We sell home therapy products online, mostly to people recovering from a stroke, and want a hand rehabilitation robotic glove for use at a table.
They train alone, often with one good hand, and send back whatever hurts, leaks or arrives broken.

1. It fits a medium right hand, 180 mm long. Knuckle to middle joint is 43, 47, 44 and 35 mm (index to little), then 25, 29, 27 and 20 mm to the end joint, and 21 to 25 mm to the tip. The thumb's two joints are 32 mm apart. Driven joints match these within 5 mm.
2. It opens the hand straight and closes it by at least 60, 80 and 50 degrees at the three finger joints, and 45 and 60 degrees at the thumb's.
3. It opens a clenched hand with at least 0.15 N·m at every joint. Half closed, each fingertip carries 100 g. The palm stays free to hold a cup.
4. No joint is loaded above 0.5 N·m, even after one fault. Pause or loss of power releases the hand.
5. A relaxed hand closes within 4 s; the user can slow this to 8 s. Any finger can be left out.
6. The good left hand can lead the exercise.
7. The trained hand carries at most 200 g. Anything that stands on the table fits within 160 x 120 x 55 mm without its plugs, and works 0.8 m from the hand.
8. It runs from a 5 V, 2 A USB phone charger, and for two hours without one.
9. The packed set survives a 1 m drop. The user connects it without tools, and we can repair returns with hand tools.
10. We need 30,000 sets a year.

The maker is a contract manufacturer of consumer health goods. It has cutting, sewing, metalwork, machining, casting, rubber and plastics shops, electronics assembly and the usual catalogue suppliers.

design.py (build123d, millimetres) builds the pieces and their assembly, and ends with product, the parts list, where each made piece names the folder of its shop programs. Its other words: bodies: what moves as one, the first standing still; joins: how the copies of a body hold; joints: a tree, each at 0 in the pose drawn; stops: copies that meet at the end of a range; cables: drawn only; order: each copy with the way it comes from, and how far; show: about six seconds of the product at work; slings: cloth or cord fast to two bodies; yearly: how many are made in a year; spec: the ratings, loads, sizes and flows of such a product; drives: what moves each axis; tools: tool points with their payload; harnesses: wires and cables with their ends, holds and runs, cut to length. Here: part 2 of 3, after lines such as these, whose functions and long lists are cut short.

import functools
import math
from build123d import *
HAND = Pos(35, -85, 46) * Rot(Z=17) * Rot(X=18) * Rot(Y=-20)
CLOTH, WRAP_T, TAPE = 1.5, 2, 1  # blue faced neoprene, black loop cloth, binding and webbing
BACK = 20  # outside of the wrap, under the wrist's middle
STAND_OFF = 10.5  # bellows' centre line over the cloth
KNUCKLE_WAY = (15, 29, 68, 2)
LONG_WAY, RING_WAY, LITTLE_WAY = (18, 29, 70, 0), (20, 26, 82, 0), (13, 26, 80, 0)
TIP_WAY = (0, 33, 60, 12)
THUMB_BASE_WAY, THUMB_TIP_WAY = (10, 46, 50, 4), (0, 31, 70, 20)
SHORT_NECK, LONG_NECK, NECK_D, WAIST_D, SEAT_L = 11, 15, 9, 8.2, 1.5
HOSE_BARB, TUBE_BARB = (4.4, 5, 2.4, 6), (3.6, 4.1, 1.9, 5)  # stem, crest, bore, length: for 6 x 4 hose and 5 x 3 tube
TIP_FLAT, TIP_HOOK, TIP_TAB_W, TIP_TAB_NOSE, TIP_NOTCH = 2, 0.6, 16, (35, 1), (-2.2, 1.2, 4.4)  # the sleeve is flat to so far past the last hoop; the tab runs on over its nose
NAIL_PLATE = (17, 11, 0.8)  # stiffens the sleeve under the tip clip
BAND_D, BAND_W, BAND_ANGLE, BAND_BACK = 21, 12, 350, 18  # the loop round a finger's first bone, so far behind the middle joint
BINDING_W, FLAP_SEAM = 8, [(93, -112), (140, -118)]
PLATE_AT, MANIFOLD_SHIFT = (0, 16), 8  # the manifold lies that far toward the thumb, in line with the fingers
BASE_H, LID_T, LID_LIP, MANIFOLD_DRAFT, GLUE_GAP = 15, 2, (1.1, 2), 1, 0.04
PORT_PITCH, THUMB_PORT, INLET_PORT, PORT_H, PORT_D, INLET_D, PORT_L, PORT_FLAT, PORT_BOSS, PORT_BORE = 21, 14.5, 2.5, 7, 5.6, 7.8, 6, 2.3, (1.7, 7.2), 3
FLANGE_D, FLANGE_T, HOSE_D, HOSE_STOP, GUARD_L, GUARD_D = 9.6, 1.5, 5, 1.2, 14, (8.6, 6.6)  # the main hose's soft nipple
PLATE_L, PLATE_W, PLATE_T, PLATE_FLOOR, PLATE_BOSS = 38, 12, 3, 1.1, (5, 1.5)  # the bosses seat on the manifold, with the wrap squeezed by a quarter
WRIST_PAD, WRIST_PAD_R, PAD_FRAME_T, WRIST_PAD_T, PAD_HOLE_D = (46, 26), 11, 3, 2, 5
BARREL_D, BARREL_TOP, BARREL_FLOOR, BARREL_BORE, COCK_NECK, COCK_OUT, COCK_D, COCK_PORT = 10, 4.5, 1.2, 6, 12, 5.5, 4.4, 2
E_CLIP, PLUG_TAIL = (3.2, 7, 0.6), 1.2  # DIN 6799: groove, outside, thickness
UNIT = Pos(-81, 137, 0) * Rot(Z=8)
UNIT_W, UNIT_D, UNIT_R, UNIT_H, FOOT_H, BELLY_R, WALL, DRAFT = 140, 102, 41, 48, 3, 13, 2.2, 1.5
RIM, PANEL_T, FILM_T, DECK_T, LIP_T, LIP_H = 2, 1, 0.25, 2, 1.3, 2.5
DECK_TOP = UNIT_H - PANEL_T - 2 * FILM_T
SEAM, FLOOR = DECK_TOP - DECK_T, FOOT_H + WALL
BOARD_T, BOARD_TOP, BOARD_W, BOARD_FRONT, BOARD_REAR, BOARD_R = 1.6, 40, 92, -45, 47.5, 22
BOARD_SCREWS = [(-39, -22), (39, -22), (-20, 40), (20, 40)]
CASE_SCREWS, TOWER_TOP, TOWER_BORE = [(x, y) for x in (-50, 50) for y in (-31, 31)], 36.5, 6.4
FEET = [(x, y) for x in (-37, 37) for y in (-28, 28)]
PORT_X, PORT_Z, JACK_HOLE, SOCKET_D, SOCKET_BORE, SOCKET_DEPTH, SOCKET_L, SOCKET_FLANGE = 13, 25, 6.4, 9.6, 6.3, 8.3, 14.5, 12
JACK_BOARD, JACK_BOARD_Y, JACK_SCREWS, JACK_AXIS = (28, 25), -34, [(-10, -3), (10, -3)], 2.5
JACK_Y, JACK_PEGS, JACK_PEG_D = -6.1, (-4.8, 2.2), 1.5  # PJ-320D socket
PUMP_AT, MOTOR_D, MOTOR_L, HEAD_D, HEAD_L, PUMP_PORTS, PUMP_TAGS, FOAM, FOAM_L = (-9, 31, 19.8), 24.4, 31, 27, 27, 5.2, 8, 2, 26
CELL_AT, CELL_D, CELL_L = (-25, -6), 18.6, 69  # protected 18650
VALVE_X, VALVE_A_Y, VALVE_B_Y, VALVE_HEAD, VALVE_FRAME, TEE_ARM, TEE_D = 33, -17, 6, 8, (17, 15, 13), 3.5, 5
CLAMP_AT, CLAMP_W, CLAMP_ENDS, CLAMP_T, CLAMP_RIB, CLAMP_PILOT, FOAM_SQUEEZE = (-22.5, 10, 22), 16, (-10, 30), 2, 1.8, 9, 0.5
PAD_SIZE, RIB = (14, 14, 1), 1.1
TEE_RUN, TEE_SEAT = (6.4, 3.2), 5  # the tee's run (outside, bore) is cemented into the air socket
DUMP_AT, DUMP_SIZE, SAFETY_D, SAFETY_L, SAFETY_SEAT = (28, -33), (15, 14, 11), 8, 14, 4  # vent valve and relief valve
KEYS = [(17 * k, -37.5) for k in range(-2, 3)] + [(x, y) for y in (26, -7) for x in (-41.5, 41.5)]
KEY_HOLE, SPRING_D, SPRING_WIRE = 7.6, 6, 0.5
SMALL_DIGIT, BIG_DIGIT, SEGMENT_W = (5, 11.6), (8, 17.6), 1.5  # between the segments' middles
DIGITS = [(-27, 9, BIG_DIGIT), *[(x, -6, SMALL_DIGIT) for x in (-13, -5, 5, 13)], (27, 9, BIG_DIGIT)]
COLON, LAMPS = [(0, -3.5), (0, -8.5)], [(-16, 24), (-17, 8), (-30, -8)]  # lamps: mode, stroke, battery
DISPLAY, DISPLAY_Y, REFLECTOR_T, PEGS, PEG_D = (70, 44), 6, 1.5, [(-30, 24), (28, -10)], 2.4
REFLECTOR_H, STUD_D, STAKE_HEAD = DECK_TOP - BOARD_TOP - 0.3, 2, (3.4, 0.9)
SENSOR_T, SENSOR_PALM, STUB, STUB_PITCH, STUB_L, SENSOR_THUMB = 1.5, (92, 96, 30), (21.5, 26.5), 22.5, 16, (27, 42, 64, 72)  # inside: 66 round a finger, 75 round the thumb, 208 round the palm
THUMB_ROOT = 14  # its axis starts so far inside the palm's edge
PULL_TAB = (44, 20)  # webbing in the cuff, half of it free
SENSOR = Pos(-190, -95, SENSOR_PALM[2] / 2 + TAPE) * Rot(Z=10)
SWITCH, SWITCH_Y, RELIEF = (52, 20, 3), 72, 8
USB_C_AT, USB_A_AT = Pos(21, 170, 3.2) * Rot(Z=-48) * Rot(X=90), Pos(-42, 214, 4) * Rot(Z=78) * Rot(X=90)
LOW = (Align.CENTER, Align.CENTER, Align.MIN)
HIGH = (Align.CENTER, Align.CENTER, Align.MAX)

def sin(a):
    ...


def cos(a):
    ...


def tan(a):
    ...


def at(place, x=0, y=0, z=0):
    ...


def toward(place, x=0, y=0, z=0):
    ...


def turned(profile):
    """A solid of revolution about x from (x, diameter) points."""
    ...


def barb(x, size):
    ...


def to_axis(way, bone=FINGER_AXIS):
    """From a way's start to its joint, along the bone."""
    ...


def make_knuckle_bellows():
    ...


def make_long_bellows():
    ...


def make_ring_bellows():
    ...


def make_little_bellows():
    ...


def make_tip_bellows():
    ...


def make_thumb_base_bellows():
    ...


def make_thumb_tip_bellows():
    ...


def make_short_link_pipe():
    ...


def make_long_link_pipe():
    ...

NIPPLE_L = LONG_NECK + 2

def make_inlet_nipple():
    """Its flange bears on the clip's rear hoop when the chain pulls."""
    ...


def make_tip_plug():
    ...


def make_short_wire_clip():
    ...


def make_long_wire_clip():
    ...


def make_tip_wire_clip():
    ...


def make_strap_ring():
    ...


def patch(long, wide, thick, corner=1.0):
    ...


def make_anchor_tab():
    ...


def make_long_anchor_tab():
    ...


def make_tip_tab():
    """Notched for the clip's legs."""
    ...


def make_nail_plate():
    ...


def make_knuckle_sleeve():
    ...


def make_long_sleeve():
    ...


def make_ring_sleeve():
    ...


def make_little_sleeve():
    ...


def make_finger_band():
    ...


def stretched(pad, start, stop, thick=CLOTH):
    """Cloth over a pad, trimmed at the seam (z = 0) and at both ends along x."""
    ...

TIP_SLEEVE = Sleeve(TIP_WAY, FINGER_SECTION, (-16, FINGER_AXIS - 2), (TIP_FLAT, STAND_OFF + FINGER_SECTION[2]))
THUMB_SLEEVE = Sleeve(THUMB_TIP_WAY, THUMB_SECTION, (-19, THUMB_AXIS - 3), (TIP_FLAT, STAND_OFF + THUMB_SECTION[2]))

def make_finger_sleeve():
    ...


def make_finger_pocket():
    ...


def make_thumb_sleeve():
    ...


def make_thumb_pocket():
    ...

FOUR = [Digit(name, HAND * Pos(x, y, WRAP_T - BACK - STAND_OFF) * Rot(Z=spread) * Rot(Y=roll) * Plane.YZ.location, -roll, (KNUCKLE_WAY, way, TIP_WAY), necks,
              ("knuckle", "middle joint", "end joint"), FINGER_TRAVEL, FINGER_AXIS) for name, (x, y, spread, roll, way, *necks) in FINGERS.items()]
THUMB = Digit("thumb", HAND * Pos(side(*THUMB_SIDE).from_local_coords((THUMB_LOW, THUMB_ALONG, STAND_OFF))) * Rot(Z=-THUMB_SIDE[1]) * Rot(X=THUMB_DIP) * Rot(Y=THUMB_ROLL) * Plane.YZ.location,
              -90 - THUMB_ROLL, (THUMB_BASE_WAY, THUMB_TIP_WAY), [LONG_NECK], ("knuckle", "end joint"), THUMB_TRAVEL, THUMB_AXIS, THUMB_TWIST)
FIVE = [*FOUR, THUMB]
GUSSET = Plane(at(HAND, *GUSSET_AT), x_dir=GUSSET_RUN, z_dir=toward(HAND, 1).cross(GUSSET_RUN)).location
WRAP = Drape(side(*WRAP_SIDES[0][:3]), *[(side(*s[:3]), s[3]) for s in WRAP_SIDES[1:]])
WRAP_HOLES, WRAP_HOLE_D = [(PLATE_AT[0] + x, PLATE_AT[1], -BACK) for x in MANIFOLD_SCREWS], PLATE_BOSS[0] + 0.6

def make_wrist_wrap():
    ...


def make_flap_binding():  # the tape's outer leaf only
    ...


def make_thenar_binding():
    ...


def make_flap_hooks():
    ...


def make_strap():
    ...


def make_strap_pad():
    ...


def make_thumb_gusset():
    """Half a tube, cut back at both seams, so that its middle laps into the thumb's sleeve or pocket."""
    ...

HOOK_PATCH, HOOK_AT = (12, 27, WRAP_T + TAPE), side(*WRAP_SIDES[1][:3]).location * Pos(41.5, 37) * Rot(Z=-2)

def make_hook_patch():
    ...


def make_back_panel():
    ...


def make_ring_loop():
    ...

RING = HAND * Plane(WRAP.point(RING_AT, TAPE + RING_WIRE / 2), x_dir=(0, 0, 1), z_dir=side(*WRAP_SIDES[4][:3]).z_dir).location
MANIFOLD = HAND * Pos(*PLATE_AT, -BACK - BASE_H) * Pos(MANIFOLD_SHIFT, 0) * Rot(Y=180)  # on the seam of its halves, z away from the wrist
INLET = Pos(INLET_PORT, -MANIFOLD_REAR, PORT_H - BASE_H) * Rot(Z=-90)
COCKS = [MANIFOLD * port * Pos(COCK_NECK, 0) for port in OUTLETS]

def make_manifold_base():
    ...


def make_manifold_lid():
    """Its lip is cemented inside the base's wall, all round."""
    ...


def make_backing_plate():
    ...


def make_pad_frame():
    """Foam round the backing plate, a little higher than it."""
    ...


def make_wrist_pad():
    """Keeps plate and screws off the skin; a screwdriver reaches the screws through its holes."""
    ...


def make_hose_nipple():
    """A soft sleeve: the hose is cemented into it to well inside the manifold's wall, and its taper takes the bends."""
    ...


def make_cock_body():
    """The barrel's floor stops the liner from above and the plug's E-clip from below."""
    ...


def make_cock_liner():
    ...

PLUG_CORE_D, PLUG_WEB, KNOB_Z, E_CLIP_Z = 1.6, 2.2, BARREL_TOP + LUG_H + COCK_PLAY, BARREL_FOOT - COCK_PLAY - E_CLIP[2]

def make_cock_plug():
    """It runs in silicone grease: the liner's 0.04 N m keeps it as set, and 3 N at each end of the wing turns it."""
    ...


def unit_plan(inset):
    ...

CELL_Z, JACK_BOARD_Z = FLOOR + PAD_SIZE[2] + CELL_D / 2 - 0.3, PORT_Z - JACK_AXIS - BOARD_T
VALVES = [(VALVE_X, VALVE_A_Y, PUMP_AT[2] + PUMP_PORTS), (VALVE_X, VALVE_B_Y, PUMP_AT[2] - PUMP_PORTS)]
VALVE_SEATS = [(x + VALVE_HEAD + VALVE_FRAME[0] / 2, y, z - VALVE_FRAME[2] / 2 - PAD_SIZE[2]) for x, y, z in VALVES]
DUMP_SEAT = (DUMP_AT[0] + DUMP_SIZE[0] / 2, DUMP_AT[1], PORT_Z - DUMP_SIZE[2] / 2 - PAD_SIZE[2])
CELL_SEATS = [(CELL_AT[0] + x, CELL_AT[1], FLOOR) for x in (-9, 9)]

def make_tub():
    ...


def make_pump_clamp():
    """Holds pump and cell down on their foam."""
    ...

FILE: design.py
def make_top_frame():
    with BuildPart() as part:
        extrude(Pos(0, 0, SEAM) * unit_plan(0), UNIT_H - SEAM, taper=DRAFT)
        fillet(part.edges().group_by(Axis.Z)[-1], 1.2)
        extrude(Pos(0, 0, DECK_TOP) * unit_plan(RIM), RIM, mode=Mode.SUBTRACT)
        extrude(Pos(0, 0, SEAM) * (unit_plan(WALL + 0.25) - unit_plan(WALL + 0.25 + LIP_T)), -LIP_H)
        for spots, foot, boss, pilot in ((CASE_SCREWS, TOWER_TOP, 6, 2.3), (BOARD_SCREWS, BOARD_TOP, 4.6, 1.75)):
            with Locations(*[(x, y, foot) for x, y in spots]):
                Cone(boss / 2, boss / 2 + 0.12, SEAM - foot, align=LOW)
                Cone(pilot / 2, pilot / 2 - 0.09, DECK_TOP - 1 - foot, align=LOW, mode=Mode.SUBTRACT)
        with BuildSketch(Plane.XY.offset(SEAM)):
            with Locations((0, DISPLAY_Y)):
                RectangleRounded(DISPLAY[0] + 1, DISPLAY[1] + 1, 3)
            with Locations(*KEYS):
                Circle(KEY_HOLE / 2)
        extrude(amount=DECK_T, mode=Mode.SUBTRACT)
    return part.part


def face_sheet(thick):
    with BuildPart() as part:
        extrude(unit_plan(RIM + 0.2), thick)
    return part.part


def make_face_panel():
    return face_sheet(PANEL_T)


def make_diffuser_film():
    return face_sheet(FILM_T)


def segments(x, y, size):
    """Segments a to g of a digit: x, y, turn and length."""
    w, h = size
    flat, upright = w - SEGMENT_W - 0.3, h / 2 - SEGMENT_W - 0.5
    return [(x, y + h / 2, 0, flat), (x + w / 2, y + h / 4, 90, upright), (x + w / 2, y - h / 4, 90, upright), (x, y - h / 2, 0, flat),
            (x - w / 2, y - h / 4, 90, upright), (x - w / 2, y + h / 4, 90, upright), (x, y, 0, flat)]


SEGMENTS = [segment for digit in DIGITS for segment in segments(*digit)]


def make_light_mask():
    """Black film with a window over each lamp."""
    with BuildPart() as part:
        add(face_sheet(FILM_T))
        with BuildSketch():
            for x, y, turn, long in SEGMENTS:
                with Locations((x, y)):
                    SlotOverall(long + 0.9, SEGMENT_W - 0.2, rotation=turn)
            with Locations(*COLON):
                Circle(0.7)
            with Locations(KEYS[0]):  # power
                Circle(2.9)
                Circle(2, mode=Mode.SUBTRACT)
                with Locations((0, 2)):
                    Rectangle(2.6, 3, mode=Mode.SUBTRACT)
                    Rectangle(0.9, 3)
            with Locations(*KEYS[1:4], LAMPS[0], *[(x, (y + KEYS[7][1]) / 2) for x, y in KEYS[5:7]]):  # modes and strokes
                with Locations((0, -1.5)):
                    RectangleRounded(5.2, 2.6, 1)
                with Locations(*[(1.5 * k - 2.25, 1.6) for k in range(4)]):
                    SlotOverall(2.4, 0.9, rotation=90)
            with Locations(KEYS[4]):  # start and pause
                Polygon((-2.8, -2.2), (0.8, 0), (-2.8, 2.2), align=None)
                with Locations((2, 0)):
                    Rectangle(1, 4.4)
            with Locations(*KEYS[5:]):  # plus and minus
                Rectangle(4.6, 0.9)
            with Locations(*KEYS[5:7]):
                Rectangle(0.9, 4.6)
            with Locations(LAMPS[1]):
                RegularPolygon(2.8, 3, rotation=180)
            with Locations(LAMPS[2]):
                RectangleRounded(2.4, 4.4, 0.5)
        extrude(amount=FILM_T, mode=Mode.SUBTRACT)
    return part.part


def light_wells():
    with BuildPart() as part:
        with BuildSketch():
            for x, y, turn, long in SEGMENTS:
                with Locations((x, y)):
                    SlotOverall(long, SEGMENT_W, rotation=turn)
            with Locations(*COLON):
                SlotOverall(2.8, SEGMENT_W - 0.1, rotation=90)
            with Locations(*LAMPS):
                Circle(1.8)
            for x, y, (w, h) in (DIGITS[0], DIGITS[-1]):  # the large digits' eyes are cored out
                with Locations((x, y - h / 4), (x, y + h / 4)):
                    RectangleRounded(w - SEGMENT_W - 2.4, h / 2 - SEGMENT_W - 2.4, 0.6)
        extrude(amount=REFLECTOR_H, taper=-0.6)
    return part.part


def reflector(head_d, head_h):
    """Stands on the control board, with a light well for each LED; its pegs end in these heads under the board."""
    high = REFLECTOR_H
    with BuildPart() as part:
        with BuildSketch(Plane((0, DISPLAY_Y, high))):
            RectangleRounded(*DISPLAY, 2.5)
        extrude(amount=-REFLECTOR_T)
        with BuildSketch(Plane.XY.offset(high - REFLECTOR_T)):
            for x, y, (w, h) in DIGITS:
                with Locations((x, y)):
                    Rectangle(w + SEGMENT_W + 2.4, h + SEGMENT_W + 2.4)
            with Locations((0, DIGITS[1][1])):
                Rectangle(SMALL_DIGIT[0], SMALL_DIGIT[1] + SEGMENT_W + 2.4)
            with Locations(*LAMPS):
                Circle(2.9)
            with Locations(*PEGS):
                Circle(PEG_D / 2 + 0.5)
        extrude(amount=REFLECTOR_T - high, taper=0.6)
        add(light_wells(), mode=Mode.SUBTRACT)
        with Locations(*PEGS):
            Cylinder(STUD_D / 2, BOARD_T, align=HIGH)
        with Locations(*[(x, y, -BOARD_T) for x, y in PEGS]):
            Cone(0.4 * head_d, head_d / 2, head_h, align=HIGH)
    return part.part


def make_reflector():
    return reflector(*STAKE_HEAD)


def make_touch_spring():
    with BuildPart() as part:
        Cylinder(SPRING_D / 2, DECK_TOP - BOARD_TOP, align=LOW)
        Cylinder(SPRING_D / 2 - SPRING_WIRE, DECK_TOP - BOARD_TOP, align=LOW, mode=Mode.SUBTRACT)
    return part.part


BOARD_HOLE = 2.7


def make_control_board():
    with BuildPart() as part:
        with BuildSketch():
            with Locations((0, (BOARD_FRONT + BOARD_REAR) / 2)):
                RectangleRounded(BOARD_W, BOARD_REAR - BOARD_FRONT, BOARD_R)
            with Locations(*BOARD_SCREWS):
                Circle(BOARD_HOLE / 2, mode=Mode.SUBTRACT)
            with Locations(*PEGS):
                Circle(PEG_D / 2, mode=Mode.SUBTRACT)
        extrude(amount=BOARD_T)
    return part.part


def make_jack_board():
    with BuildPart() as part:
        with BuildSketch():
            RectangleRounded(*JACK_BOARD, 2)
            with Locations(*JACK_SCREWS):
                Circle(BOARD_HOLE / 2, mode=Mode.SUBTRACT)
            with Locations(*[(0, JACK_Y + y) for y in JACK_PEGS]):
                Circle(JACK_PEG_D / 2, mode=Mode.SUBTRACT)
        extrude(amount=BOARD_T)
    return part.part


SOCKET_BORES = [(-1.2, SOCKET_BORE + 1), (-0.4, SOCKET_BORE), (SOCKET_DEPTH, SOCKET_BORE), (SOCKET_DEPTH, TEE_RUN[1]), (SOCKET_L - TEE_SEAT, TEE_RUN[1]),
                *[(x, TEE_RUN[0] + 2 * GLUE_GAP) for x in (SOCKET_L - TEE_SEAT, SOCKET_L - 0.4)], (SOCKET_L, TEE_RUN[0] + 0.8)]
PORT_Y = (SEAM - PORT_Z - 6) * tan(DRAFT) - UNIT_D / 2
AIR_PORT = UNIT * Pos(PORT_X, PORT_Y, PORT_Z) * Rot(Z=90)  # x into the unit
PLUG_GRIP, PLUG_NOSE, O_RING, GROOVE = (9.4, 11), 9, 1.5, ((-6.2, -3), 4, 2.1)  # grooves for two 4 x 1.5 O-rings: places, root, width
HOSE_PLUG = AIR_PORT * Pos(SOCKET_BORES[0][0], 0) * Rot(Z=180)


def make_air_socket():
    return turned([(-1.2, SOCKET_FLANGE), (0, SOCKET_FLANGE), (0, SOCKET_D), (SOCKET_L - 0.5, SOCKET_D), (SOCKET_L, SOCKET_D - 0.8), *SOCKET_BORES[::-1]])


PLUG_BORE = [(-PLUG_NOSE, TUBE_BARB[2] + 0.2), (PLUG_GRIP[1] / 2, TUBE_BARB[2] - 0.1), (PLUG_GRIP[1] + TUBE_BARB[3], TUBE_BARB[2] + 0.1)]


def make_hose_plug():
    (grip, long), (places, root, wide), nose = PLUG_GRIP, GROOVE, SOCKET_BORE - 0.2
    ribs = [p for k in (2, 4.5, 7) for p in ((k, grip), (k + 0.3, grip - 1.4), (k + 1.2, grip - 1.4), (k + 1.5, grip))]
    grooves = [p for x in places for p in ((x - wide / 2, nose), (x - wide / 2, root), (x + wide / 2, root), (x + wide / 2, nose))]
    return turned([(-PLUG_NOSE, nose - 1), (0.8 - PLUG_NOSE, nose), *grooves, (0, nose), (0, grip), *ribs, (long - 0.5, grip - 1), *barb(long, TUBE_BARB), *PLUG_BORE[::-1]])


TEE_BORE, TEE_FRONT, TEE_DUMP = [(TEE_ARM + TUBE_BARB[3], TUBE_BARB[2]), (0, TUBE_BARB[2] - 0.15)], PORT_Y + SOCKET_L - TEE_SEAT - VALVE_A_Y, DUMP_AT[1] - VALVE_A_Y
RUN_BORE = [(TEE_FRONT, TEE_RUN[1] + 0.5), (1.6, TEE_RUN[1])]
TEE_BARBS, TEE_STUB = [Pos(), Rot(Z=-90), Pos(TEE_DUMP, 0) * Rot(Z=-90)], Rot(Z=90)  # to the drain, fill and vent valves; the relief valve's seat


def make_tee():
    tip, run = TEE_ARM + TUBE_BARB[3], TEE_RUN[0]
    with BuildPart() as part:
        add(turned([(TEE_FRONT, 0), (TEE_FRONT, run - 0.6), (TEE_FRONT + 0.4, run), (TEE_ARM - 0.4, run), (TEE_ARM, run - 0.8), (TEE_ARM, 0)]))
        with Locations(*TEE_BARBS):
            add(turned([(0, 0), (0, TUBE_BARB[0]), *barb(TEE_ARM, TUBE_BARB)[1:], (tip, 0)]))
        add(TEE_STUB * turned([(0, 0), (0, TEE_D), (tip - 0.4, TEE_D), (tip, TEE_D - 0.6), (tip, 0)]))
        add(turned([(TEE_FRONT, 0), *RUN_BORE, (RUN_BORE[1][0], 0)]), mode=Mode.SUBTRACT)
        with Locations(*TEE_BARBS, TEE_STUB):
            add(turned([(tip, 0), *TEE_BORE, (0, 0)]), mode=Mode.SUBTRACT)
    return part.part


FOAM_ANGLE = 340


def make_pump_foam():
    with BuildPart() as part:
        with BuildSketch(Plane.XZ):
            with Locations((0, MOTOR_D / 2)):
                Rectangle(FOAM_L, FOAM, align=(Align.CENTER, Align.MIN))
        revolve(axis=Axis.X, revolution_arc=FOAM_ANGLE)
    return part.part


def make_foam_tape():  # adhesive on both sides, like the pump's foam
    return patch(*PAD_SIZE)


# ---- Sensor glove: x runs from the cuff to the fingers

def sensor_pad(inset, hand=1):
    wide, long, high = SENSOR_PALM
    thumb_d, thumb_x, thumb_turn, _ = SENSOR_THUMB
    with BuildPart() as part:
        with Locations((long / 2 - 10, 0)):
            Box(long + 20 - 2 * inset, wide - 2 * inset, high - 2 * inset)
        fillet(part.edges(), high / 2 - 1 - inset)
        with BuildSketch(Plane.YZ.offset(long - 18)):
            with GridLocations(STUB_PITCH, 0, 4, 1):
                Ellipse(STUB[0] / 2 - inset, STUB[1] / 2 - inset)
        extrude(amount=STUB_L + 22)
        with Locations(Pos(thumb_x, hand * (wide / 2 - THUMB_ROOT)) * Rot(Z=hand * thumb_turn)):
            Cylinder(thumb_d / 2 - inset, 66, rotation=(0, 90, 0), align=LOW)
    return part.part


def sensor_half(hand):
    with BuildPart() as part:
        add(stretched(lambda inset: sensor_pad(inset, hand), 0, SENSOR_PALM[1] + STUB_L, SENSOR_T))
        Box(400, 2 * SENSOR_THUMB[3], 100, mode=Mode.INTERSECT)
    return part.part


def make_mirror_glove_palm():  # stretch jersey; the halves are flatlocked edge to edge, which takes no allowance
    return sensor_half(1)


def make_mirror_glove_back():
    return sensor_half(-1)


def make_pull_tab():
    return patch(*PULL_TAB, TAPE, 3)


def cuff_pad(inset):
    wide, _, high = SENSOR_PALM
    with BuildPart() as part:
        with BuildSketch(Plane.YZ):
            RectangleRounded(wide + 2 * (TAPE - inset), high + 2 * (TAPE - inset), high / 2 - 1 + TAPE - inset)
        extrude(amount=2 * BINDING_W, both=True)
    return part.part


def make_cuff_edge():
    return stretched(cuff_pad, 0, BINDING_W, TAPE)


def switch_pad(inset):
    with BuildPart() as part:
        Box(SWITCH[0] + 8 - 2 * inset, SWITCH[1] + 4 - 2 * inset, 2 * (SWITCH[2] + SENSOR_T - inset))
        fillet(part.edges(), 3 - inset)
    return part.part


def make_switch_pocket():
    return stretched(switch_pad, -SWITCH[0], SWITCH[0] / 2, SENSOR_T)


SENSOR_GLOVE = SENSOR * Rot(Z=90)
PALM_SWITCH = SENSOR_GLOVE * Pos(SWITCH_Y, 0, SENSOR_PALM[2] / 2) * Rot(Z=-90)


# ---- Bought parts

def make_palm_switch():
    return patch(*SWITCH, 3)


def make_air_pump():
    with BuildPart() as part:
        add(turned([(-MOTOR_L - 1.5, 0), (-MOTOR_L - 1.5, 6.4), (-MOTOR_L, 6.4), (-MOTOR_L, MOTOR_D), (0, MOTOR_D), (0, HEAD_D), (HEAD_L - 1, HEAD_D), (HEAD_L, HEAD_D - 2), (HEAD_L, 0)]))
        with Locations(*[Pos(HEAD_L, 0, z) * Rot(Y=90) for z in (-PUMP_PORTS, PUMP_PORTS)]):
            Cylinder(TUBE_BARB[0] / 2, TUBE_BARB[3], align=LOW)
            Cylinder(TUBE_BARB[2] / 2, 2 * TUBE_BARB[3], mode=Mode.SUBTRACT)
        with Locations((-MOTOR_L, 0, -PUMP_TAGS), (-MOTOR_L, 0, PUMP_TAGS)):
            Box(5, 2, 0.4)
    return part.part


def make_solenoid_valve():
    with BuildPart() as part:
        Box(VALVE_HEAD, 11, 11, align=(Align.MIN, Align.CENTER, Align.CENTER))
        with Locations((VALVE_HEAD + VALVE_FRAME[0] / 2, 0)):
            Box(*VALVE_FRAME)
            Box(VALVE_FRAME[0] - 2, VALVE_FRAME[1], VALVE_FRAME[2] - 2, mode=Mode.SUBTRACT)
            Cylinder(5.3, VALVE_FRAME[0] - 2, rotation=(0, 90, 0))
        with Locations(Rot(Y=-90), Pos(VALVE_HEAD / 2, 5.5) * Rot(X=-90), Pos(VALVE_HEAD + VALVE_FRAME[0] - 2, 0) * Rot(Y=90)):  # to the tee, the pump and the room
            Cylinder(TUBE_BARB[0] / 2, TUBE_BARB[3], align=LOW)
            Cylinder(TUBE_BARB[2] / 2, 2 * TUBE_BARB[3], mode=Mode.SUBTRACT)
    return part.part


def make_vent_valve():
    long, wide, high = DUMP_SIZE
    with BuildPart() as part:
        with Locations((long / 2, 0)):
            Box(*DUMP_SIZE)
            Box(long - 2, wide, high - 2, mode=Mode.SUBTRACT)
            Cylinder(high / 2 - 1.2, long - 2, rotation=(0, 90, 0))
        with Locations(Rot(Y=-90)):
            Cylinder(TUBE_BARB[0] / 2, TUBE_BARB[3], align=LOW)
            Cylinder(TUBE_BARB[2] / 2, 2 * TUBE_BARB[3], mode=Mode.SUBTRACT)
    return part.part


def make_relief_valve():
    seat = TEE_D + 2 * GLUE_GAP
    return turned([(SAFETY_SEAT + 2, 0), (SAFETY_SEAT + 2, 2), (SAFETY_SEAT, 2), (SAFETY_SEAT, seat), (0, seat), (0, SAFETY_D), (SAFETY_L - 1, SAFETY_D), (SAFETY_L, SAFETY_D - 2),
                   (SAFETY_L, 2), (SAFETY_L - 2, 2), (SAFETY_L - 2, 0)])


def make_cock_clip():
    groove, outside, thick = E_CLIP
    with BuildPart() as part:
        with BuildSketch():
            Circle(outside / 2)
            Circle(groove / 2, mode=Mode.SUBTRACT)
            Rectangle(outside, 0.84 * groove, align=(Align.MIN, Align.CENTER), mode=Mode.SUBTRACT)
        extrude(amount=thick)
    return part.part


def make_battery():
    with BuildPart() as part:
        Cylinder(CELL_D / 2, CELL_L, rotation=(0, 90, 0))
        fillet(part.edges().filter_by(GeomType.CIRCLE), 1)
    return part.part


def tapping_screw(d, long):
    head, high = 1.9 * d, 0.83 * d
    with BuildPart() as part:
        add(turned([(-long, 0), (-long, 0.2 * d), (0.8 * d - long, d), (0, d), (0, head), (0.58 * high, head), (high, 0.66 * head), (high, 0)]), rotation=(0, -90, 0))
        with Locations(Pos(0, 0, high), Pos(0, 0, high) * Rot(Z=90)):
            Box(d, 0.22 * d, high, mode=Mode.SUBTRACT)
    return part.part


def make_case_screw():
    return tapping_screw(2.9, 9.5)


def make_board_screw():
    return tapping_screw(2.2, 6.5)


def make_manifold_screw():
    return tapping_screw(2.2, 9.5)


def make_foot():
    with BuildPart() as part:
        Cone(4.2, 5, FOOT_H, align=HIGH)
    return part.part


def make_o_ring():
    with BuildPart() as part:
        Torus((GROOVE[1] + O_RING) / 2, O_RING / 2)
    return part.part


USB_GRIP, JACK_GRIP = 20, 22


def usb_grip(wide, high):
    with BuildPart() as part:
        Box(wide, high, USB_GRIP - 5, align=HIGH)
        fillet(part.edges().filter_by(Axis.Z), 0.4 * high)
        Cone(2.2, 3, USB_GRIP, align=HIGH)
    return part.part


def usb_shell(wide, high, corner, long):
    with BuildPart() as part:
        with BuildSketch():
            RectangleRounded(wide, high, corner)
            RectangleRounded(wide - 0.8, high - 0.8, corner - 0.3, mode=Mode.SUBTRACT)
        extrude(amount=long)
    return part.part


def make_usb_c_grip():
    return usb_grip(11, 6.4)


def make_usb_c_shell():  # USB Type-C plug
    return usb_shell(8.25, 2.4, 1, 6.65)


def make_usb_a_grip():
    return usb_grip(16, 8)


def make_usb_a_shell():  # USB Type-A plug
    return usb_shell(12, 4.5, 0.5, 12)


def make_jack_grip():
    return turned([(-JACK_GRIP, 0), (-JACK_GRIP, 4.4), (-14, 5.6), (-13, 8), (-3, 8), (-2.5, 6), (0, 6), (0, 0)])


def make_jack_pin():  # 3.5 mm phone plug
    return turned([(0, 0), (0, 3.5), (9.5, 3.5), (10.5, 2.5), (12.5, 3.2), (14, 1.5), (14, 0)])


JACK_PLUG = Pos(-176, 76, 4) * Rot(Z=-80)
PUMP, TEE = UNIT * Pos(*PUMP_AT), UNIT * Pos(PORT_X, VALVE_A_Y, PORT_Z) * Rot(Z=90)
LAP = Pos(Vector(cos(KNUCKLE_WAY[2]), sin(KNUCKLE_WAY[2])) * (CLOTH / sin(KNUCKLE_WAY[2])))  # a knuckle sleeve's root lies inside the back panel
DUMP = UNIT * Pos(*DUMP_AT, PORT_Z)
FLIP = Rot(X=180)


def band_place(d):
    """The band's two ends are sewn under the knuckle's strip, where it holds the second clip down on the finger's first bone."""
    return d.starts[1] * Pos(to_axis(d.ways[1]) - BAND_BACK, STAND_OFF + 2 * CLOTH + BAND_D / 2 - 0.5) * Rot(X=270 - BAND_ANGLE / 2)


def tab_place(place, neck):
    return place * Pos(-neck / 2, STAND_OFF) * Rot(X=90)


def copies(piece, places):
    return [place * piece for place in places]


if __name__ == "__main__":
    tips = [d.starts[2] * TIP_SLEEVE.place for d in FOUR]
    thumb_tip = THUMB.starts[1] * THUMB_SLEEVE.place
    clips = [clip for d in FIVE for clip in d.clips]
    links = [clip for d in FIVE for clip in d.clips[1:-1]]
    assembly = Compound(children=[
        HAND * make_wrist_wrap(),  # Wrist wrap-1
        HAND * make_flap_binding(),  # Flap binding-1
        HAND * make_thenar_binding(),  # Thenar binding-1
        HAND * make_flap_hooks(),  # Flap hooks-1
        HAND * Pos(0, 0, WRAP_T - BACK) * make_back_panel(),  # Back panel-1
        HAND * make_strap(),  # Strap-1
        HAND * make_strap_pad(),  # Strap pad-1
        HAND * HOOK_AT * make_hook_patch(),  # Hook patch-1
        RING * make_strap_ring(),  # Strap ring-1
        RING * make_ring_loop(),  # Ring loop-1
        *copies(make_knuckle_sleeve(), [d.starts[0] * LAP for d in FOUR]),  # Knuckle sleeve
        *copies(make_long_sleeve(), [d.starts[1] for d in FOUR[:2]]),  # Long sleeve
        FOUR[2].starts[1] * make_ring_sleeve(),  # Ring sleeve-1
        FOUR[3].starts[1] * make_little_sleeve(),  # Little sleeve-1
        *copies(make_finger_sleeve(), tips),  # Finger sleeve
        *copies(make_finger_band(), [band_place(d) for d in FOUR]),  # Finger band
        *copies(make_finger_pocket(), [place * FLIP for place in tips]),  # Finger pocket
        thumb_tip * make_thumb_sleeve(),  # Thumb sleeve-1
        thumb_tip * FLIP * make_thumb_pocket(),  # Thumb pocket-1
        *copies(make_thumb_gusset(), [GUSSET, GUSSET * FLIP]),  # Thumb gusset
        *copies(make_knuckle_bellows(), [d.starts[0] for d in FOUR]),  # Knuckle bellows
        *copies(make_long_bellows(), [d.starts[1] for d in FOUR[:2]]),  # Long bellows
        FOUR[2].starts[1] * make_ring_bellows(),  # Ring bellows-1
        FOUR[3].starts[1] * make_little_bellows(),  # Little bellows-1
        *copies(make_tip_bellows(), [d.starts[2] for d in FOUR]),  # Tip bellows
        THUMB.starts[0] * make_thumb_base_bellows(),  # Thumb base bellows-1
        THUMB.starts[1] * make_thumb_tip_bellows(),  # Thumb tip bellows-1
        *copies(make_short_link_pipe(), [place for place, neck in links if neck == SHORT_NECK]),  # Short link pipe
        *copies(make_long_link_pipe(), [place for place, neck in links if neck == LONG_NECK]),  # Long link pipe
        *copies(make_inlet_nipple(), [d.inlet for d in FIVE]),  # Inlet nipple
        *copies(make_tip_plug(), [d.tip for d in FIVE]),  # Tip plug
        *copies(make_short_wire_clip(), [place for place, neck in clips if neck == SHORT_NECK]),  # Short wire clip
        *copies(make_long_wire_clip(), [place for place, neck in clips if neck == LONG_NECK]),  # Long wire clip
        *copies(make_tip_wire_clip(), [place for place, neck in clips if not neck]),  # Tip wire clip
        *copies(make_anchor_tab(), [tab_place(place, neck) for place, neck in clips if neck == SHORT_NECK]),  # Anchor tab
        *copies(make_long_anchor_tab(), [tab_place(place, neck) for place, neck in clips if neck == LONG_NECK]),  # Long anchor tab
        *copies(make_tip_tab(), [d.tip for d in FIVE]),  # Tip tab
        *copies(make_nail_plate(), [d.tip * Pos(TIP_FLAT + 1.5 - NAIL_PLATE[0] / 2, STAND_OFF + CLOTH) * Rot(X=-90) for d in FIVE]),  # Nail plate
        MANIFOLD * make_manifold_base(),  # Manifold base-1
        MANIFOLD * make_manifold_lid(),  # Manifold lid-1
        MANIFOLD * INLET * make_hose_nipple(),  # Hose nipple-1
        *copies(make_cock_body(), COCKS),  # Cock body
        *copies(make_cock_liner(), COCKS),  # Cock liner
        *copies(make_cock_plug(), COCKS),  # Cock plug
        *copies(make_cock_clip(), [place * Pos(0, 0, E_CLIP_Z) * Rot(Z=180) for place in COCKS]),  # Cock clip
        HAND * Pos(*PLATE_AT, PLATE_BOSS[1] - BACK) * make_backing_plate(),  # Backing plate-1
        *copies(make_manifold_screw(), [HAND * Pos(x, y, z + PLATE_BOSS[1] + PLATE_FLOOR) for x, y, z in WRAP_HOLES]),  # Manifold screw
        HAND * Pos(*PLATE_AT, WRAP_T - BACK) * make_pad_frame(),  # Pad frame-1
        HAND * Pos(*PLATE_AT, WRAP_T - BACK + PAD_FRAME_T) * make_wrist_pad(),  # Wrist pad-1
        UNIT * make_tub(),  # Tub-1
        UNIT * make_top_frame(),  # Top frame-1
        UNIT * Pos(0, 0, UNIT_H - PANEL_T) * make_face_panel(),  # Face panel-1
        UNIT * Pos(0, 0, DECK_TOP) * make_diffuser_film(),  # Diffuser film-1
        UNIT * Pos(0, 0, DECK_TOP + FILM_T) * make_light_mask(),  # Light mask-1
        UNIT * Pos(0, 0, BOARD_TOP - BOARD_T) * make_control_board(),  # Control board-1
        UNIT * Pos(0, 0, BOARD_TOP) * make_reflector(),  # Reflector-1
        *copies(make_touch_spring(), [UNIT * Pos(x, y, BOARD_TOP) for x, y in KEYS]),  # Touch spring
        UNIT * Pos(-PORT_X, JACK_BOARD_Y, JACK_BOARD_Z) * make_jack_board(),  # Jack board-1
        *copies(make_board_screw(), [UNIT * Pos(x, y, BOARD_TOP - BOARD_T) * FLIP for x, y in BOARD_SCREWS]
                + [UNIT * Pos(x - PORT_X, y + JACK_BOARD_Y, JACK_BOARD_Z + BOARD_T) for x, y in JACK_SCREWS]),  # Board screw
        *copies(make_case_screw(), [UNIT * Pos(x, y, TOWER_TOP - WALL) * FLIP for x, y in CASE_SCREWS] + [UNIT * Pos(CLAMP_AT) * Pos(0, 0, WALL)]),  # Case screw
        *copies(make_foot(), [UNIT * Pos(x, y, FOOT_H) for x, y in FEET]),  # Foot
        PUMP * make_air_pump(),  # Air pump-1
        PUMP * Pos(-MOTOR_L / 2, 0) * Rot(X=180 - FOAM_ANGLE / 2) * make_pump_foam(),  # Pump foam-1
        UNIT * make_pump_clamp(),  # Pump clamp-1
        *copies(make_solenoid_valve(), [UNIT * Pos(*p) for p in VALVES]),  # Solenoid valve
        DUMP * make_vent_valve(),  # Vent valve-1
        TEE * TEE_STUB * Pos(TEE_ARM + TUBE_BARB[3] - SAFETY_SEAT, 0) * make_relief_valve(),  # Relief valve-1
        UNIT * Pos(*CELL_AT, CELL_Z) * make_battery(),  # Battery-1
        *copies(make_foam_tape(), [UNIT * Pos(*p) for p in (*VALVE_SEATS, *CELL_SEATS, DUMP_SEAT)]),  # Foam tape
        TEE * make_tee(),  # Tee-1
        AIR_PORT * make_air_socket(),  # Air socket-1
        HOSE_PLUG * make_hose_plug(),  # Hose plug-1
        *copies(make_o_ring(), [HOSE_PLUG * Pos(x, 0) * Rot(Y=90) for x in GROOVE[0]]),  # O-ring
        SENSOR_GLOVE * make_mirror_glove_palm(),  # Mirror glove palm-1
        SENSOR_GLOVE * FLIP * make_mirror_glove_back(),  # Mirror glove back-1
        *copies(make_cuff_edge(), [SENSOR_GLOVE, SENSOR_GLOVE * FLIP]),  # Cuff edge
        SENSOR_GLOVE * Pos(0, 0, SENSOR_T - SENSOR_PALM[2] / 2) * make_pull_tab(),  # Pull tab-1
        PALM_SWITCH * make_palm_switch(),  # Palm switch-1
        PALM_SWITCH * make_switch_pocket(),  # Switch pocket-1
        JACK_PLUG * make_jack_grip(),  # Jack grip-1
        JACK_PLUG * make_jack_pin(),  # Jack pin-1

        USB_C_AT * make_usb_c_grip(),  # USB-C grip-1
        USB_C_AT * make_usb_c_shell(),  # USB-C shell-1
        USB_A_AT * make_usb_a_grip(),  # USB-A grip-1
        USB_A_AT * make_usb_a_shell(),  # USB-A shell-1
    ])


# ---- The product

BLUE, BLACK_CLOTH, BLACK_TAPE, BLACK, WHITE, IVORY = "#1c2cb8 fabric", "#141414 fabric", "#2b2b2d fabric", "#151515 plastic", "white plastic", "#e4e2da plastic"
BELLOWS = {KNUCKLE_WAY: "Knuckle", LONG_WAY: "Long", RING_WAY: "Ring", LITTLE_WAY: "Little", TIP_WAY: "Tip", THUMB_BASE_WAY: "Thumb base", THUMB_TIP_WAY: "Thumb tip"}
NECKS = {SHORT_NECK: "Short", LONG_NECK: "Long", 0: "Tip"}
TABS = {SHORT_NECK: "Anchor tab", LONG_NECK: "Long anchor tab", 0: "Tip tab"}


def made(material, finish, *names, **more):
    return {name: {"folder": name.lower().replace(" ", "_"), "material": material, "finish": finish, **more} for name in names}


def bought(name, material, finish, grams):
    return {"bought": name, "material": material, "finish": finish, "grams": grams}


def each(name, *numbers):
    return [f"{name}-{k}" for k in range(*(numbers[:-1] or [1]), numbers[-1] + 1)]


pieces = {
    **made("fabric", BLACK_CLOTH, "Wrist wrap", "Hook patch", "Flap hooks", "Mirror glove palm", "Mirror glove back"),
    **made("fabric", BLACK_TAPE, "Flap binding", "Thenar binding", "Ring loop", "Anchor tab", "Long anchor tab", "Tip tab", "Pull tab", "Switch pocket"),
    **made("fabric", "#77787c fabric", "Cuff edge"),
    **made("fabric", BLUE, "Back panel", "Strap", "Strap pad", "Knuckle sleeve", "Long sleeve", "Ring sleeve", "Little sleeve", "Finger sleeve", "Finger band", "Finger pocket",
           "Thumb sleeve", "Thumb pocket", "Thumb gusset"),
    **made("LDPE", BLACK, *[f"{kind} bellows" for kind in BELLOWS.values()], flexible=True),  # the elastomer grade of polyethylene (POE, 85 Shore A, 30 MPa)
    **made("HDPE", BLACK, "Short link pipe", "Long link pipe", "Inlet nipple", "Tip plug"),
    **made("PP", BLACK, "Nail plate"), **made("TPU", BLACK, "Hose nipple"),
    **made("stainless spring steel 301", "stainless steel", *[f"{kind} wire clip" for kind in NECKS.values()], flexible=True),
    **made("stainless steel 304", "stainless steel", "Strap ring", "Touch spring"),
    **made("ABS", BLACK, "Manifold base", "Manifold lid", "Backing plate"),
    **made("ABS", WHITE, "Cock body", "Air socket", "Tee"), **made("ABS", WHITE, "Reflector", set=True),
    **made("acetal (POM)", WHITE, "Cock plug", "Hose plug"),
    **made("rubber NBR", "black rubber", "Cock liner"),
    **made("ABS V0", IVORY, "Tub", "Top frame", "Pump clamp"),
    **made("PET", "#cfd0ff plastic", "Diffuser film"), **made("PET", "#1b1b21 plastic", "Light mask"), **made("PC", "clear", "Face panel"),
    **made("FR4", "green", "Control board", "Jack board"),
    **made("foam", "dark grey foam", "Pump foam", "Foam tape", "Pad frame", "Wrist pad"),
    "Air pump": bought("diaphragm pressure and vacuum air pump, 370 motor with suppression capacitor, 5 V 3 W, 4 L/min, +120/-70 kPa", "steel", "zinc steel", 62),
    "Solenoid valve": bought("miniature 3/2 solenoid air valve, size 0520, for +150/-80 kPa, 5 V 1 W", "steel", "zinc steel", 15),
    "Vent valve": bought("miniature solenoid exhaust valve, normally open, for +150/-80 kPa, 5 V 0.4 W", "steel", "zinc steel", 9),
    "Relief valve": bought("miniature spring relief valve, opens at 100 kPa, 5 mm cement socket", "ABS", WHITE, 0.7),
    "Cock clip": {"bought": "DIN6799 3.2", "material": "stainless spring steel 301", "finish": "stainless steel"},
    "Battery": bought("Li-ion battery 18650 with protection board, 10k thermistor and leads, 3.7 V 3 Ah", "steel", "#2a6fc0 plastic", 48),
    "Palm switch": bought("membrane pad switch 52 x 20, normally open, 30 V 50 mA", "PET", "grey plastic", 3),
    "Case screw": {"bought": "TAPPING 2.9x9.5"}, "Board screw": {"bought": "TAPPING 2.2x6.5"}, "Manifold screw": {"bought": "TAPPING 2.2x9.5"},
    "Foot": {"bought": "FOOT 10x3"}, "O-ring": {"bought": "ORING 4x1.5", "material": "rubber NBR"},
    "Jack grip": bought("moulded phone plug 3.5 mm", "PVC", BLACK, 1.5), "Jack pin": bought("moulded phone plug 3.5 mm", "brass", "nickel", 1),
    "USB-C grip": bought("moulded USB-C plug, 3 A", "PVC", WHITE, 2), "USB-C shell": bought("moulded USB-C plug, 3 A", "steel", "nickel", 0.3),
    "USB-A grip": bought("moulded USB-A plug, 2 A", "PVC", WHITE, 3), "USB-A shell": bought("moulded USB-A plug, 2 A", "steel", "nickel", 1.3),
}

used = {}


def take(name):
    """The next copy of a piece."""
    used[name] = used.get(name, 0) + 1
    return f"{name}-{used[name]}"


def put(what, way, travel=40):
    return {"put": [what] if isinstance(what, str) else what, "from": way, "travel": travel}


# A bellows pushes with 16 N at +100 kPa and pulls with 11 N at -70 kPa, on a lever of 20.5 mm; its folds bear 180 kPa from outside.
# Vacuum gives OPENING on the straight finger, where the folds rest, and with their spring 0.28 N m in the fist. A free finger is shut at 75 kPa.
# CLOSING is nominal and not reached: against a stiff finger a section arches, which leaves about 0.25 N m when straight and 0.19 half shut.
# STROKE_S is the free stroke; the levels run from 1 to 9 s, and against a stiff hand the full force takes 5 s.
# At the gentle levels Q2 chops the pump to a third of its flow, so that a single finger takes no less than STROKE_S.
# Each chain has one hose; its further sections are fed through the link pipes.
OPENING, CLOSING, STROKE_S = 0.21, 0.35, 2
UP, DOWN, PALMWARD, BACKWARD = (0, 0, 1), (0, 0, -1), toward(HAND, z=1), toward(HAND, z=-1)
bodies, joints, drives, slings, stops, tools, flows = {"hand": ["Wrist wrap-1"]}, [], [], [], [], [], []
joins = [[copy, "Wrist wrap-1", "sew"] for copy in ("Flap binding-1", "Thenar binding-1", "Flap hooks-1", "Back panel-1", "Ring loop-1")]
joins += [["Strap-1", "Back panel-1", "sew"], ["Strap pad-1", "Strap-1", "sew"], ["Hook patch-1", "Strap-1", "sew"]]
digits, fitting = [], []
for d in FIVE:
    thumb = d is THUMB
    limb = ["hand", *[f"{d.name} {part}" for part in (("proximal", "distal") if thumb else ("proximal", "medial", "distal"))]]
    folds = [take(f"{BELLOWS[way]} bellows") for way in d.ways]
    pipes = [take("Inlet nipple"), *[take(f"{NECKS[neck]} link pipe") for neck in d.necks], take("Tip plug")]
    wires, tabs = [take(f"{NECKS[neck]} wire clip") for _, neck in d.clips], [take(TABS[neck]) for _, neck in d.clips]
    nail = take("Nail plate")
    sleeve, pocket = (take(f"{'Thumb' if thumb else 'Finger'} {part}") for part in ("sleeve", "pocket"))
    seam = d.starts[-1] * (THUMB_SLEEVE if thumb else TIP_SLEEVE).place
    welding = [{"put": [pipes[0]]}]
    for k, name in enumerate(d.joints):
        angle, travel = d.ways[k][2], d.travel[k]
        bodies[limb[k + 1]] = [folds[k], pipes[k + 1], wires[k + 1], tabs[k + 1]]
        joints.append({"name": name, "type": "hinge", "on": limb[k], "moves": limb[k + 1], "at": d.axes[k].position, "axis": toward(d.axes[k], z=1),
                       "range": [-min(angle, travel), max(travel - angle, 0)], "flexes": folds[k]})
        drives.append({"joint": name, "by": [pipes[k], folds[k]], "rated": OPENING, "peak": CLOSING, "speed": travel / STROKE_S})
        joins += [[folds[k], pipe, "weld"] for pipe in pipes[k:k + 2]]
        welding += [put(folds[k], toward(d.starts[k], 1), 10), put(pipes[k + 1], toward(d.clips[k + 1][0], 1), 10)]
    bodies[limb[-1]] += [sleeve, pocket, nail]
    slings.append([sleeve, *limb[-2:]])
    # Each tab is bar-tacked to the bare, open cloth at its ends and its middle, which leaves a tunnel for each rail; the tip's tacks take the nail plate too.
    # The chain is welded and leak-tested aside, and laid on when all sewing is done. Each clip is then threaded into one tunnel by its open end, sprung over its pipe, and hooked into the other
    anchors = [put(tab, toward(place, y=-1), 15) for (place, _), tab in zip(d.clips, tabs)]
    sewing = [put(nail, toward(d.tip, y=1), 15), *anchors[1:], put(pocket, toward(seam, 1, 0, -0.1), 60)]
    fitting += [{"group": f"{d.name} chain", "steps": welding}, put(f"@{d.name} chain", toward(d.starts[1], y=-1) if thumb else toward(d.tip, -1), 80),
                *[{"put": [wire], "in_place": "threaded"} for wire in wires]]
    if thumb:
        gussets, seats = each("Thumb gusset", 2), ["Wrist wrap-1", sleeve, sleeve]
        bodies[limb[1]] += gussets
        slings += [[gusset, *limb[:2]] for gusset in gussets]
        joins += [[gusset, "Wrist wrap-1", "sew"] for gusset in gussets] + [[*gussets, "sew"], [gussets[1], sleeve, "sew"]]
        digits += [anchors[0], put(gussets[1], toward(GUSSET, 1)), put(gussets[0], toward(GUSSET, 1)),
                   {"group": "thumb", "steps": [{"put": [sleeve]}, *sewing]}, put("@thumb", toward(seam, z=1))]
    else:
        first, second, band = take("Knuckle sleeve"), take(f"{BELLOWS[d.ways[1]]} sleeve"), take("Finger band")
        seats = ["Back panel-1", first, sleeve, sleeve]
        bodies[limb[1]] += [first, band]
        bodies[limb[2]].append(second)
        slings += [[first, *limb[:2]], [second, *limb[1:3]]]
        joins += [[first, "Back panel-1", "sew"], [second, first, "sew"], [band, first, "sew"], [sleeve, second, "sew"]]
        digits += [{"group": d.name, "steps": [{"put": [first]}, put(second, toward(d.starts[1], y=-1)), put(sleeve, toward(d.starts[2], y=-1)), *sewing[:-1], put(band, toward(d.starts[1], z=1), 30), sewing[-1]]},
                   put(f"@{d.name}", toward(d.starts[0], 1, 0.3), 60), anchors[0]]
    joins += [[pocket, sleeve, "sew"], *[[wire, pipe, "clamp"] for wire, pipe in zip(wires, pipes)], *[[tab, seat, "sew"] for tab, seat in zip(tabs, seats)]]
    joins += [[nail, sleeve, "sew"], *[[wire, tab, "tie"] for wire, tab in zip(wires, tabs)]]
    tools.append({"on": pocket, "at": at(seam, (THUMB_SLEEVE if thumb else TIP_SLEEVE).long - 3, 0, -8), "payload_kg": 0.1})
    flows.append({"of": "air", "bar": 1, "in": at(d.inlet, NIPPLE_L + HOSE_BARB[3] - 1), "out": at(d.tip, -4), "bore": 2})

cocks = []
for d, place, body, liner, plug, clip in zip(FIVE, COCKS, *[each(f"Cock {part}", 5) for part in ("body", "liner", "plug", "clip")]):
    name = f"{d.name} cock"
    bodies[name] = [plug, clip]
    joints.append({"name": name, "type": "hinge", "on": "hand", "moves": name, "at": place.position, "axis": toward(place, z=1), "range": [0, 90], "holds_by": [plug, liner]})
    stops += [{"joint": name, "at": angle, "between": [plug, body]} for angle in (0, 90)]
    flows.append({"of": "air", "bar": 1, "in": at(place, -COCK_NECK), "out": at(place, COCK_OUT + 2), "open": {name: 0}, "shut": {name: 90}, "bore": 1.8})
    joins += [[liner, body, "press"], [clip, plug, "snap"], [body, "Manifold base-1", "glue"]]
    cocks += [{"group": name, "steps": [{"put": [body]}, put(liner, BACKWARD, 15), put(plug, BACKWARD, 20), put(clip, toward(place, 1), 15)]}, put(f"@{name}", toward(place, 1), 15)]

# ABS, the TPU nipple and the PVC hose are joined with solvent cement; foam, films, feet and switch have their own adhesive.
# The O-rings ride on the hose plug, which their friction holds against 3 N of air and a hand pulls out
joins += [["Manifold lid-1", "Manifold base-1", "glue"], ["Hose nipple-1", "Manifold base-1", "glue"], ["Tee-1", "Air socket-1", "glue"], ["Relief valve-1", "Tee-1", "glue"],
          ["Pad frame-1", "Wrist wrap-1", "glue"], ["Wrist pad-1", "Pad frame-1", "glue"],
          ["Air socket-1", "Tub-1", "glue"], *[[ring, "Air socket-1", "press"] for ring in each("O-ring", 2)], ["Pump foam-1", "Air pump-1", "glue"], ["Pump foam-1", "Tub-1", "glue"],
          *[[tape, other, "glue"] for tape, held in zip(each("Foam tape", 5), [*each("Solenoid valve", 2), "Battery-1", "Battery-1", "Vent valve-1"]) for other in (held, "Tub-1")],
          ["Reflector-1", "Control board-1", "stake"], *[[spring, "Control board-1", "solder"] for spring in each("Touch spring", len(KEYS))],
          ["Diffuser film-1", "Top frame-1", "glue"], ["Light mask-1", "Diffuser film-1", "glue"], ["Face panel-1", "Light mask-1", "glue"],
          *[[foot, "Tub-1", "glue"] for foot in each("Foot", 4)],
          ["Mirror glove palm-1", "Mirror glove back-1", "sew"], ["Cuff edge-1", "Mirror glove palm-1", "sew"], ["Cuff edge-2", "Mirror glove back-1", "sew"],
          ["Switch pocket-1", "Mirror glove palm-1", "sew"], ["Pull tab-1", "Mirror glove back-1", "sew"], ["Palm switch-1", "Mirror glove palm-1", "glue"]]

order = [
    {"put": ["Wrist wrap-1"]}, put("Flap hooks-1", toward(HAND, 0, -1, -0.1), 50),
    put("Thenar binding-1", toward(HAND, 0, 1, 0.3)), put("Flap binding-1", toward(HAND, y=-1), 90), put("Back panel-1", toward(HAND, y=1), 50),
    put("Ring loop-1", toward(RING, z=1)), put("Strap ring-1", toward(RING, 1)),
    {"group": "strap", "steps": [{"put": ["Strap-1"]}, put("Strap pad-1", toward(HAND, y=1), 15), put("Hook patch-1", BACKWARD, 15)]}, put("@strap", toward(HAND, 0, 1, 0.2), 80),
    *digits, *fitting,
    {"group": "manifold", "steps": [{"put": ["Manifold base-1"]}, put("Manifold lid-1", BACKWARD), put("Hose nipple-1", toward(MANIFOLD * INLET, 1)), *cocks]},
    put("@manifold", BACKWARD), {"put": ["Backing plate-1"], "path": [PALMWARD * 4, toward(HAND, y=-1) * 40]}, put(each("Manifold screw", 2), PALMWARD, 15),
    *[{"put": [pad], "path": [PALMWARD * 6, toward(HAND, y=-1) * 45]} for pad in ("Pad frame-1", "Wrist pad-1")],
    {"group": "lid", "steps": [{"put": ["Control board-1"]}, put(["Reflector-1", *each("Touch spring", len(KEYS))], UP), put("Top frame-1", UP), put(each("Board screw", 4), DOWN),
                               put("Diffuser film-1", UP), put("Light mask-1", UP), put("Face panel-1", UP)]},
    {"group": "pump", "steps": [{"put": ["Air pump-1"]}, put("Pump foam-1", toward(UNIT, -1))]},
    put("Tub-1", UP, 60), put("Jack board-1", UP), put(each("Board screw", 5, 6), UP), put(each("Foam tape", 5), UP, 50),
    put("Battery-1", UP, 50), put("@pump", UP, 50), put("Pump clamp-1", UP), put("Case screw-5", UP),
    # Tee, tubes and valves are pushed together on the bench, and go into their cradles as one
    {"group": "valves", "steps": [{"put": ["Tee-1"]}, put("Relief valve-1", toward(TEE * TEE_STUB, 1), 10), put([*each("Solenoid valve", 2), "Vent valve-1"], toward(UNIT, 1), 20)]},
    put("@valves", UP, 50), put("Air socket-1", toward(AIR_PORT, -1), 25),
    put("@lid", UP), put(each("Case screw", 4), DOWN, 50), put(each("Foot", 4), DOWN),
    {"group": "plug", "steps": [{"put": ["Hose plug-1"]}, *[put(ring, toward(HOSE_PLUG, -1), 15) for ring in each("O-ring", 2)[::-1]]]}, put("@plug", toward(HOSE_PLUG, 1), 20),
    {"group": "mirror glove", "steps": [{"put": ["Mirror glove palm-1"]}, put(["Palm switch-1", "Cuff edge-1"], UP), put("Switch pocket-1", UP), put("Mirror glove back-1", DOWN), put("Cuff edge-2", DOWN),
                                        put("Pull tab-1", toward(SENSOR_GLOVE, -1))]},
    put("@mirror glove", UP), put(["Jack grip-1", "Jack pin-1"], UP), put(["USB-C grip-1", "USB-C shell-1"], UP), put(["USB-A grip-1", "USB-A shell-1"], UP),
]


def ending(copy, by, place, x, **more):
    """A hose's or lead's end that leaves along x."""
    return {"on": copy, "by": by, "at": at(place, x), "out": toward(place, 1), **more}


def hose(name, kind, d, after, a, b, *way, dressed=False, relief=None):
    """way is its free length, or the points along which it is laid by hand; relief is the copy that holds it close to end a."""
    start = a["at"] + (a["out"] * RELIEF if relief else Vector())
    holds = {"relief": {"by": "tape", "on": relief, "at": start, "along": a["out"]}} if relief else {}  # the tape is sewn down
    if len(way) > 1:
        line = Edge.make_spline([start, start + a["out"] * 5, *map(Vector, way), b["at"] + b["out"] * 5, b["at"]])
        count = round(line.length / 14)
        way = [0 if dressed else round(line.length), *[line @ (k / count) for k in range(1 + dressed, count - dressed)]]
    return {"name": name, "after": after, "ends": {"a": a, "b": b}, "holds": holds, "runs": [{"via": ["a", *[RELIEF, "relief"] * len(holds), *way, "b"], "dressed": dressed}],
            "cables": [{"kind": kind, "d": d, "from": "a", "to": "b"}]}


def air_tube(name, a, b, *way):
    return hose(name, "white silicone hose 5x3", 5, "Vent valve-1" if a[0] == "Tee-1" else "Air socket-1", ending(a[0], "fitting", *a[1:]), ending(b[0], "fitting", *b[1:]), *way)


def lead(name, ref, far, way, size, amps, *cores, **plug):
    """From a socket of the control board; each core is its net and colour."""
    return {"name": name, "after": "Air socket-1", "ends": {"board": {"board": "Control board-1", "ref": ref, **plug}, "far": far}, "runs": [["board", *way, "far"]],
            "wires": [[net, f"board.{k}", f"far.{k}", f"{size} {colour}", amps] for k, (net, colour) in enumerate(cores, 1)]}


def inside(*points):
    return [at(UNIT, *p) for p in points]


def on_hand(*points):
    return [at(HAND, *p) for p in points]


def on_table(z, *points):
    return [(x, y, z) for x, y in points]


# Supply rails: VBUS 5 V 1.9 A from the USB-C socket J1, fused at 3 A; VBAT 3.7 V 1.9 A from the cell on J2, with its thermistor; +5V 1.1 A from the step-up converter.
# Pump 0.6 A: Q2, J3, pump lead. Fill and drain valves 0.2 A each: Q3 and Q4, J4 and J5, valve leads. Vent valve 0.08 A: Q5, J7, vent valve lead.
# Palm switch: sensor lead, jack board, jack lead, J6.
# The vent valve is held shut only while a stroke runs: the pause key, the watchdog and loss of power stop the pump and open the glove to the room.
# The relief valve keeps it at 100 kPa or less, however many cocks are shut.
FILL, DRAIN = (UNIT * Pos(*p) for p in VALVES)
BACKWARDS, SIDE_PORT = Rot(Z=180), Pos(VALVE_HEAD / 2, 5.5) * Rot(Z=90)
FINGER_TUBES = [(26.6,), (36.8,), (31.8,), (29,), on_hand((-3, -22, -26), (7, -30, -21), (21, -31, -14), (34, -21, -4), (42, -2, 7))]
harnesses = [
    hose("Main hose", "black PVC hose 5x3", 5, "@plug", ending("Hose plug-1", "fitting", HOSE_PLUG, PLUG_GRIP[1]), ending("Hose nipple-1", "fitting", MANIFOLD * INLET, HOSE_STOP - PORT_L),
         (-66, 60, 21), (-80, 57, 15), (-96, 58, 9),
         *on_table(2.7, (-113, 56), (-130, 44), (-138, 22), (-130, 2), (-113, -6), (-93, -5), (-72, 4), (-54, 24), (-25, 38), (20, 38), (68, 24), (96, -4), (104, -34), (116, -66), (146, -96),
                   (190, -104), (232, -82), (250, -38), (232, 6), (190, 20), (150, 2)), (128, -28, 6), (115, -56, 9), (104, -80, 8), (90, -99, 9), (71, -105, 12), (56, -96, 17), at(MANIFOLD * INLET, GUARD_L + 3)),
    *[hose(f"{d.name.capitalize()} tube", "black PVC hose 6x4", 6, "Manifold screw-2", ending(f"Cock body-{k}", "fitting", cock, COCK_OUT), ending(f"Inlet nipple-{k}", "fitting", d.inlet, NIPPLE_L), *way)
      for k, (d, cock, way) in enumerate(zip(FIVE, COCKS, FINGER_TUBES), 1)],
    air_tube("Vent tube", ("Tee-1", TEE * TEE_BARBS[2], TEE_ARM), ("Vent valve-1", DUMP * BACKWARDS, 0), 11.5),
    air_tube("Fill tube", ("Tee-1", TEE * Rot(Z=-90), TEE_ARM), ("Solenoid valve-1", FILL * BACKWARDS, 0), 16.5),
    air_tube("Drain tube", ("Tee-1", TEE, TEE_ARM), ("Solenoid valve-2", DRAIN * BACKWARDS, 0), 36.5),
    air_tube("Pressure tube", ("Air pump-1", PUMP * Pos(0, 0, PUMP_PORTS), HEAD_L), ("Solenoid valve-1", FILL * SIDE_PORT, 0), *inside((34, 26, 25), (38, 10, 25))),
    air_tube("Suction tube", ("Air pump-1", PUMP * Pos(0, 0, -PUMP_PORTS), HEAD_L), ("Solenoid valve-2", DRAIN * SIDE_PORT, 0), 31),
    lead("Cell lead", "J2", ending("Battery-1", "lead", UNIT * Pos(*CELL_AT, CELL_Z) * Pos(4 - CELL_L / 2, 0) * Rot(Y=-90), CELL_D / 2, row=toward(UNIT, 1)), (65, *inside((-56, -10, 31), (-62, -10, 36), (-63, -2, 36))),
         "AWG26", 1.9, ("GND", "black"), ("NTC", "white"), ("VBAT", "red")),
    lead("Pump lead", "J3", ending("Air pump-1", "solder", PUMP * Pos(-MOTOR_L - 2, 0) * Rot(Z=-90), 1, row=UP, pitch=2 * PUMP_TAGS), (62, *inside((-44, 14, 17), (-54, 11, 15), (-62, 12, 23), (-60, 13, 33))), "AWG26", 0.6, ("PUMP", "black"), ("+5V", "red")),
    *[lead(f"{name.capitalize()} valve lead", ref, ending(f"Solenoid valve-{k}", "lead", valve * Pos(VALVE_HEAD + VALVE_FRAME[0] / 2, 0) * Rot(Y=-90), VALVE_FRAME[2] / 2, row=toward(UNIT, 1)), way,
           "AWG28", 0.2, ("+5V", "red"), (name, colour), keyed="by the colour of its lead")
      for k, name, ref, valve, colour, way in ((1, "FILL", "J4", FILL, "blue", (60, *inside((51, -17, 39), (60, -12, 40), (63, -2, 37)))), (2, "DRAIN", "J5", DRAIN, "yellow", (65, *inside((52, 4, 27), (61, 6, 24), (63, 16, 26), (61, 15, 35)))))],
    lead("Vent valve lead", "J7", ending("Vent valve-1", "lead", DUMP * Pos(DUMP_SIZE[0], 0, DUMP_SIZE[2] / 2) * Pos(-2, 4) * Rot(Y=-90), 0, row=toward(UNIT, 1)),
         (60, *inside((47, -23, 35), (58, -22, 35), (61, -16, 37))), "AWG28", 0.08, ("+5V", "red"), ("VENT", "white")),
    lead("Jack lead", "J6", {"board": "Jack board-1", "ref": "J2"}, (75, *inside((-24, -13, 28), (-40, -15, 28), (-56, -20, 28), (-60, -17, 34))), "AWG28", 0.001, ("SENSE", "white"), ("GND", "black")),
    hose("USB lead", "white USB cable", 3.4, "USB-A grip-1", ending("USB-C grip-1", "mould", USB_C_AT * Rot(Y=90), USB_GRIP), ending("USB-A grip-1", "mould", USB_A_AT * Rot(Y=90), USB_GRIP),
         *on_table(1.8, (62, 209), (77, 238), (56, 263), (28, 277), (12, 290), (-2, 272), (-9, 237), (-10, 210), (-16, 193), (-32, 188), (-55, 197), (-90, 196), (-125, 200), (-138, 222),
                   (-132, 240), (-119, 248), (-103, 244), (-90, 232), (-78, 222)), dressed=True),
    hose("Sensor lead", "black 2x0.14 cable", 3, "Jack grip-1", ending("Palm switch-1", "lead", PALM_SWITCH * Pos(0, 0, 1.6), SWITCH[0] / 2), ending("Jack grip-1", "mould", JACK_PLUG * BACKWARDS, JACK_GRIP),
         (-149, -9, 27), (-142, 9, 12), *on_table(2, (-154, 32), (-190, 40), (-235, 44), (-274, 70), (-286, 120), (-286, 190), (-288, 250), (-269, 276), (-250, 252), (-252, 190), (-254, 126), (-235, 100),
                                                  (-216, 126), (-218, 190), (-220, 252), (-201, 276), (-182, 252), (-184, 190), (-184, 135)), relief="Mirror glove palm-1"),
]

THREAD, STITCH, BLUE_THREAD, BLACK_THREAD, GREY_THREAD = 0.5, 2, "#101a78 thread", "#0a0a0a thread", "#a8a8ac thread"


def stitching(body, finish, points):
    return {"d": THREAD, "finish": finish, "through": [[body, p] for p in points]}


def zigzag(ladder, drape=WRAP, thick=TAPE):
    """Along the middle of a binding or pad."""
    return [at(HAND, *drape.point((a + b) / 2 + (b - a).normalized() * (0.65 * STITCH * (-1) ** k), thick + THREAD / 2)) for k, (a, b) in enumerate(ladder)]


def overlock(place, rim):
    """To and fro over a seam that lies in the place's xy plane."""
    count = round(1.5 * rim.length / STITCH)
    return [at(place, *(rim @ (k / count) + Vector(0, 0, (-1) ** k * STITCH / 2))) for k in range(count + 1)]
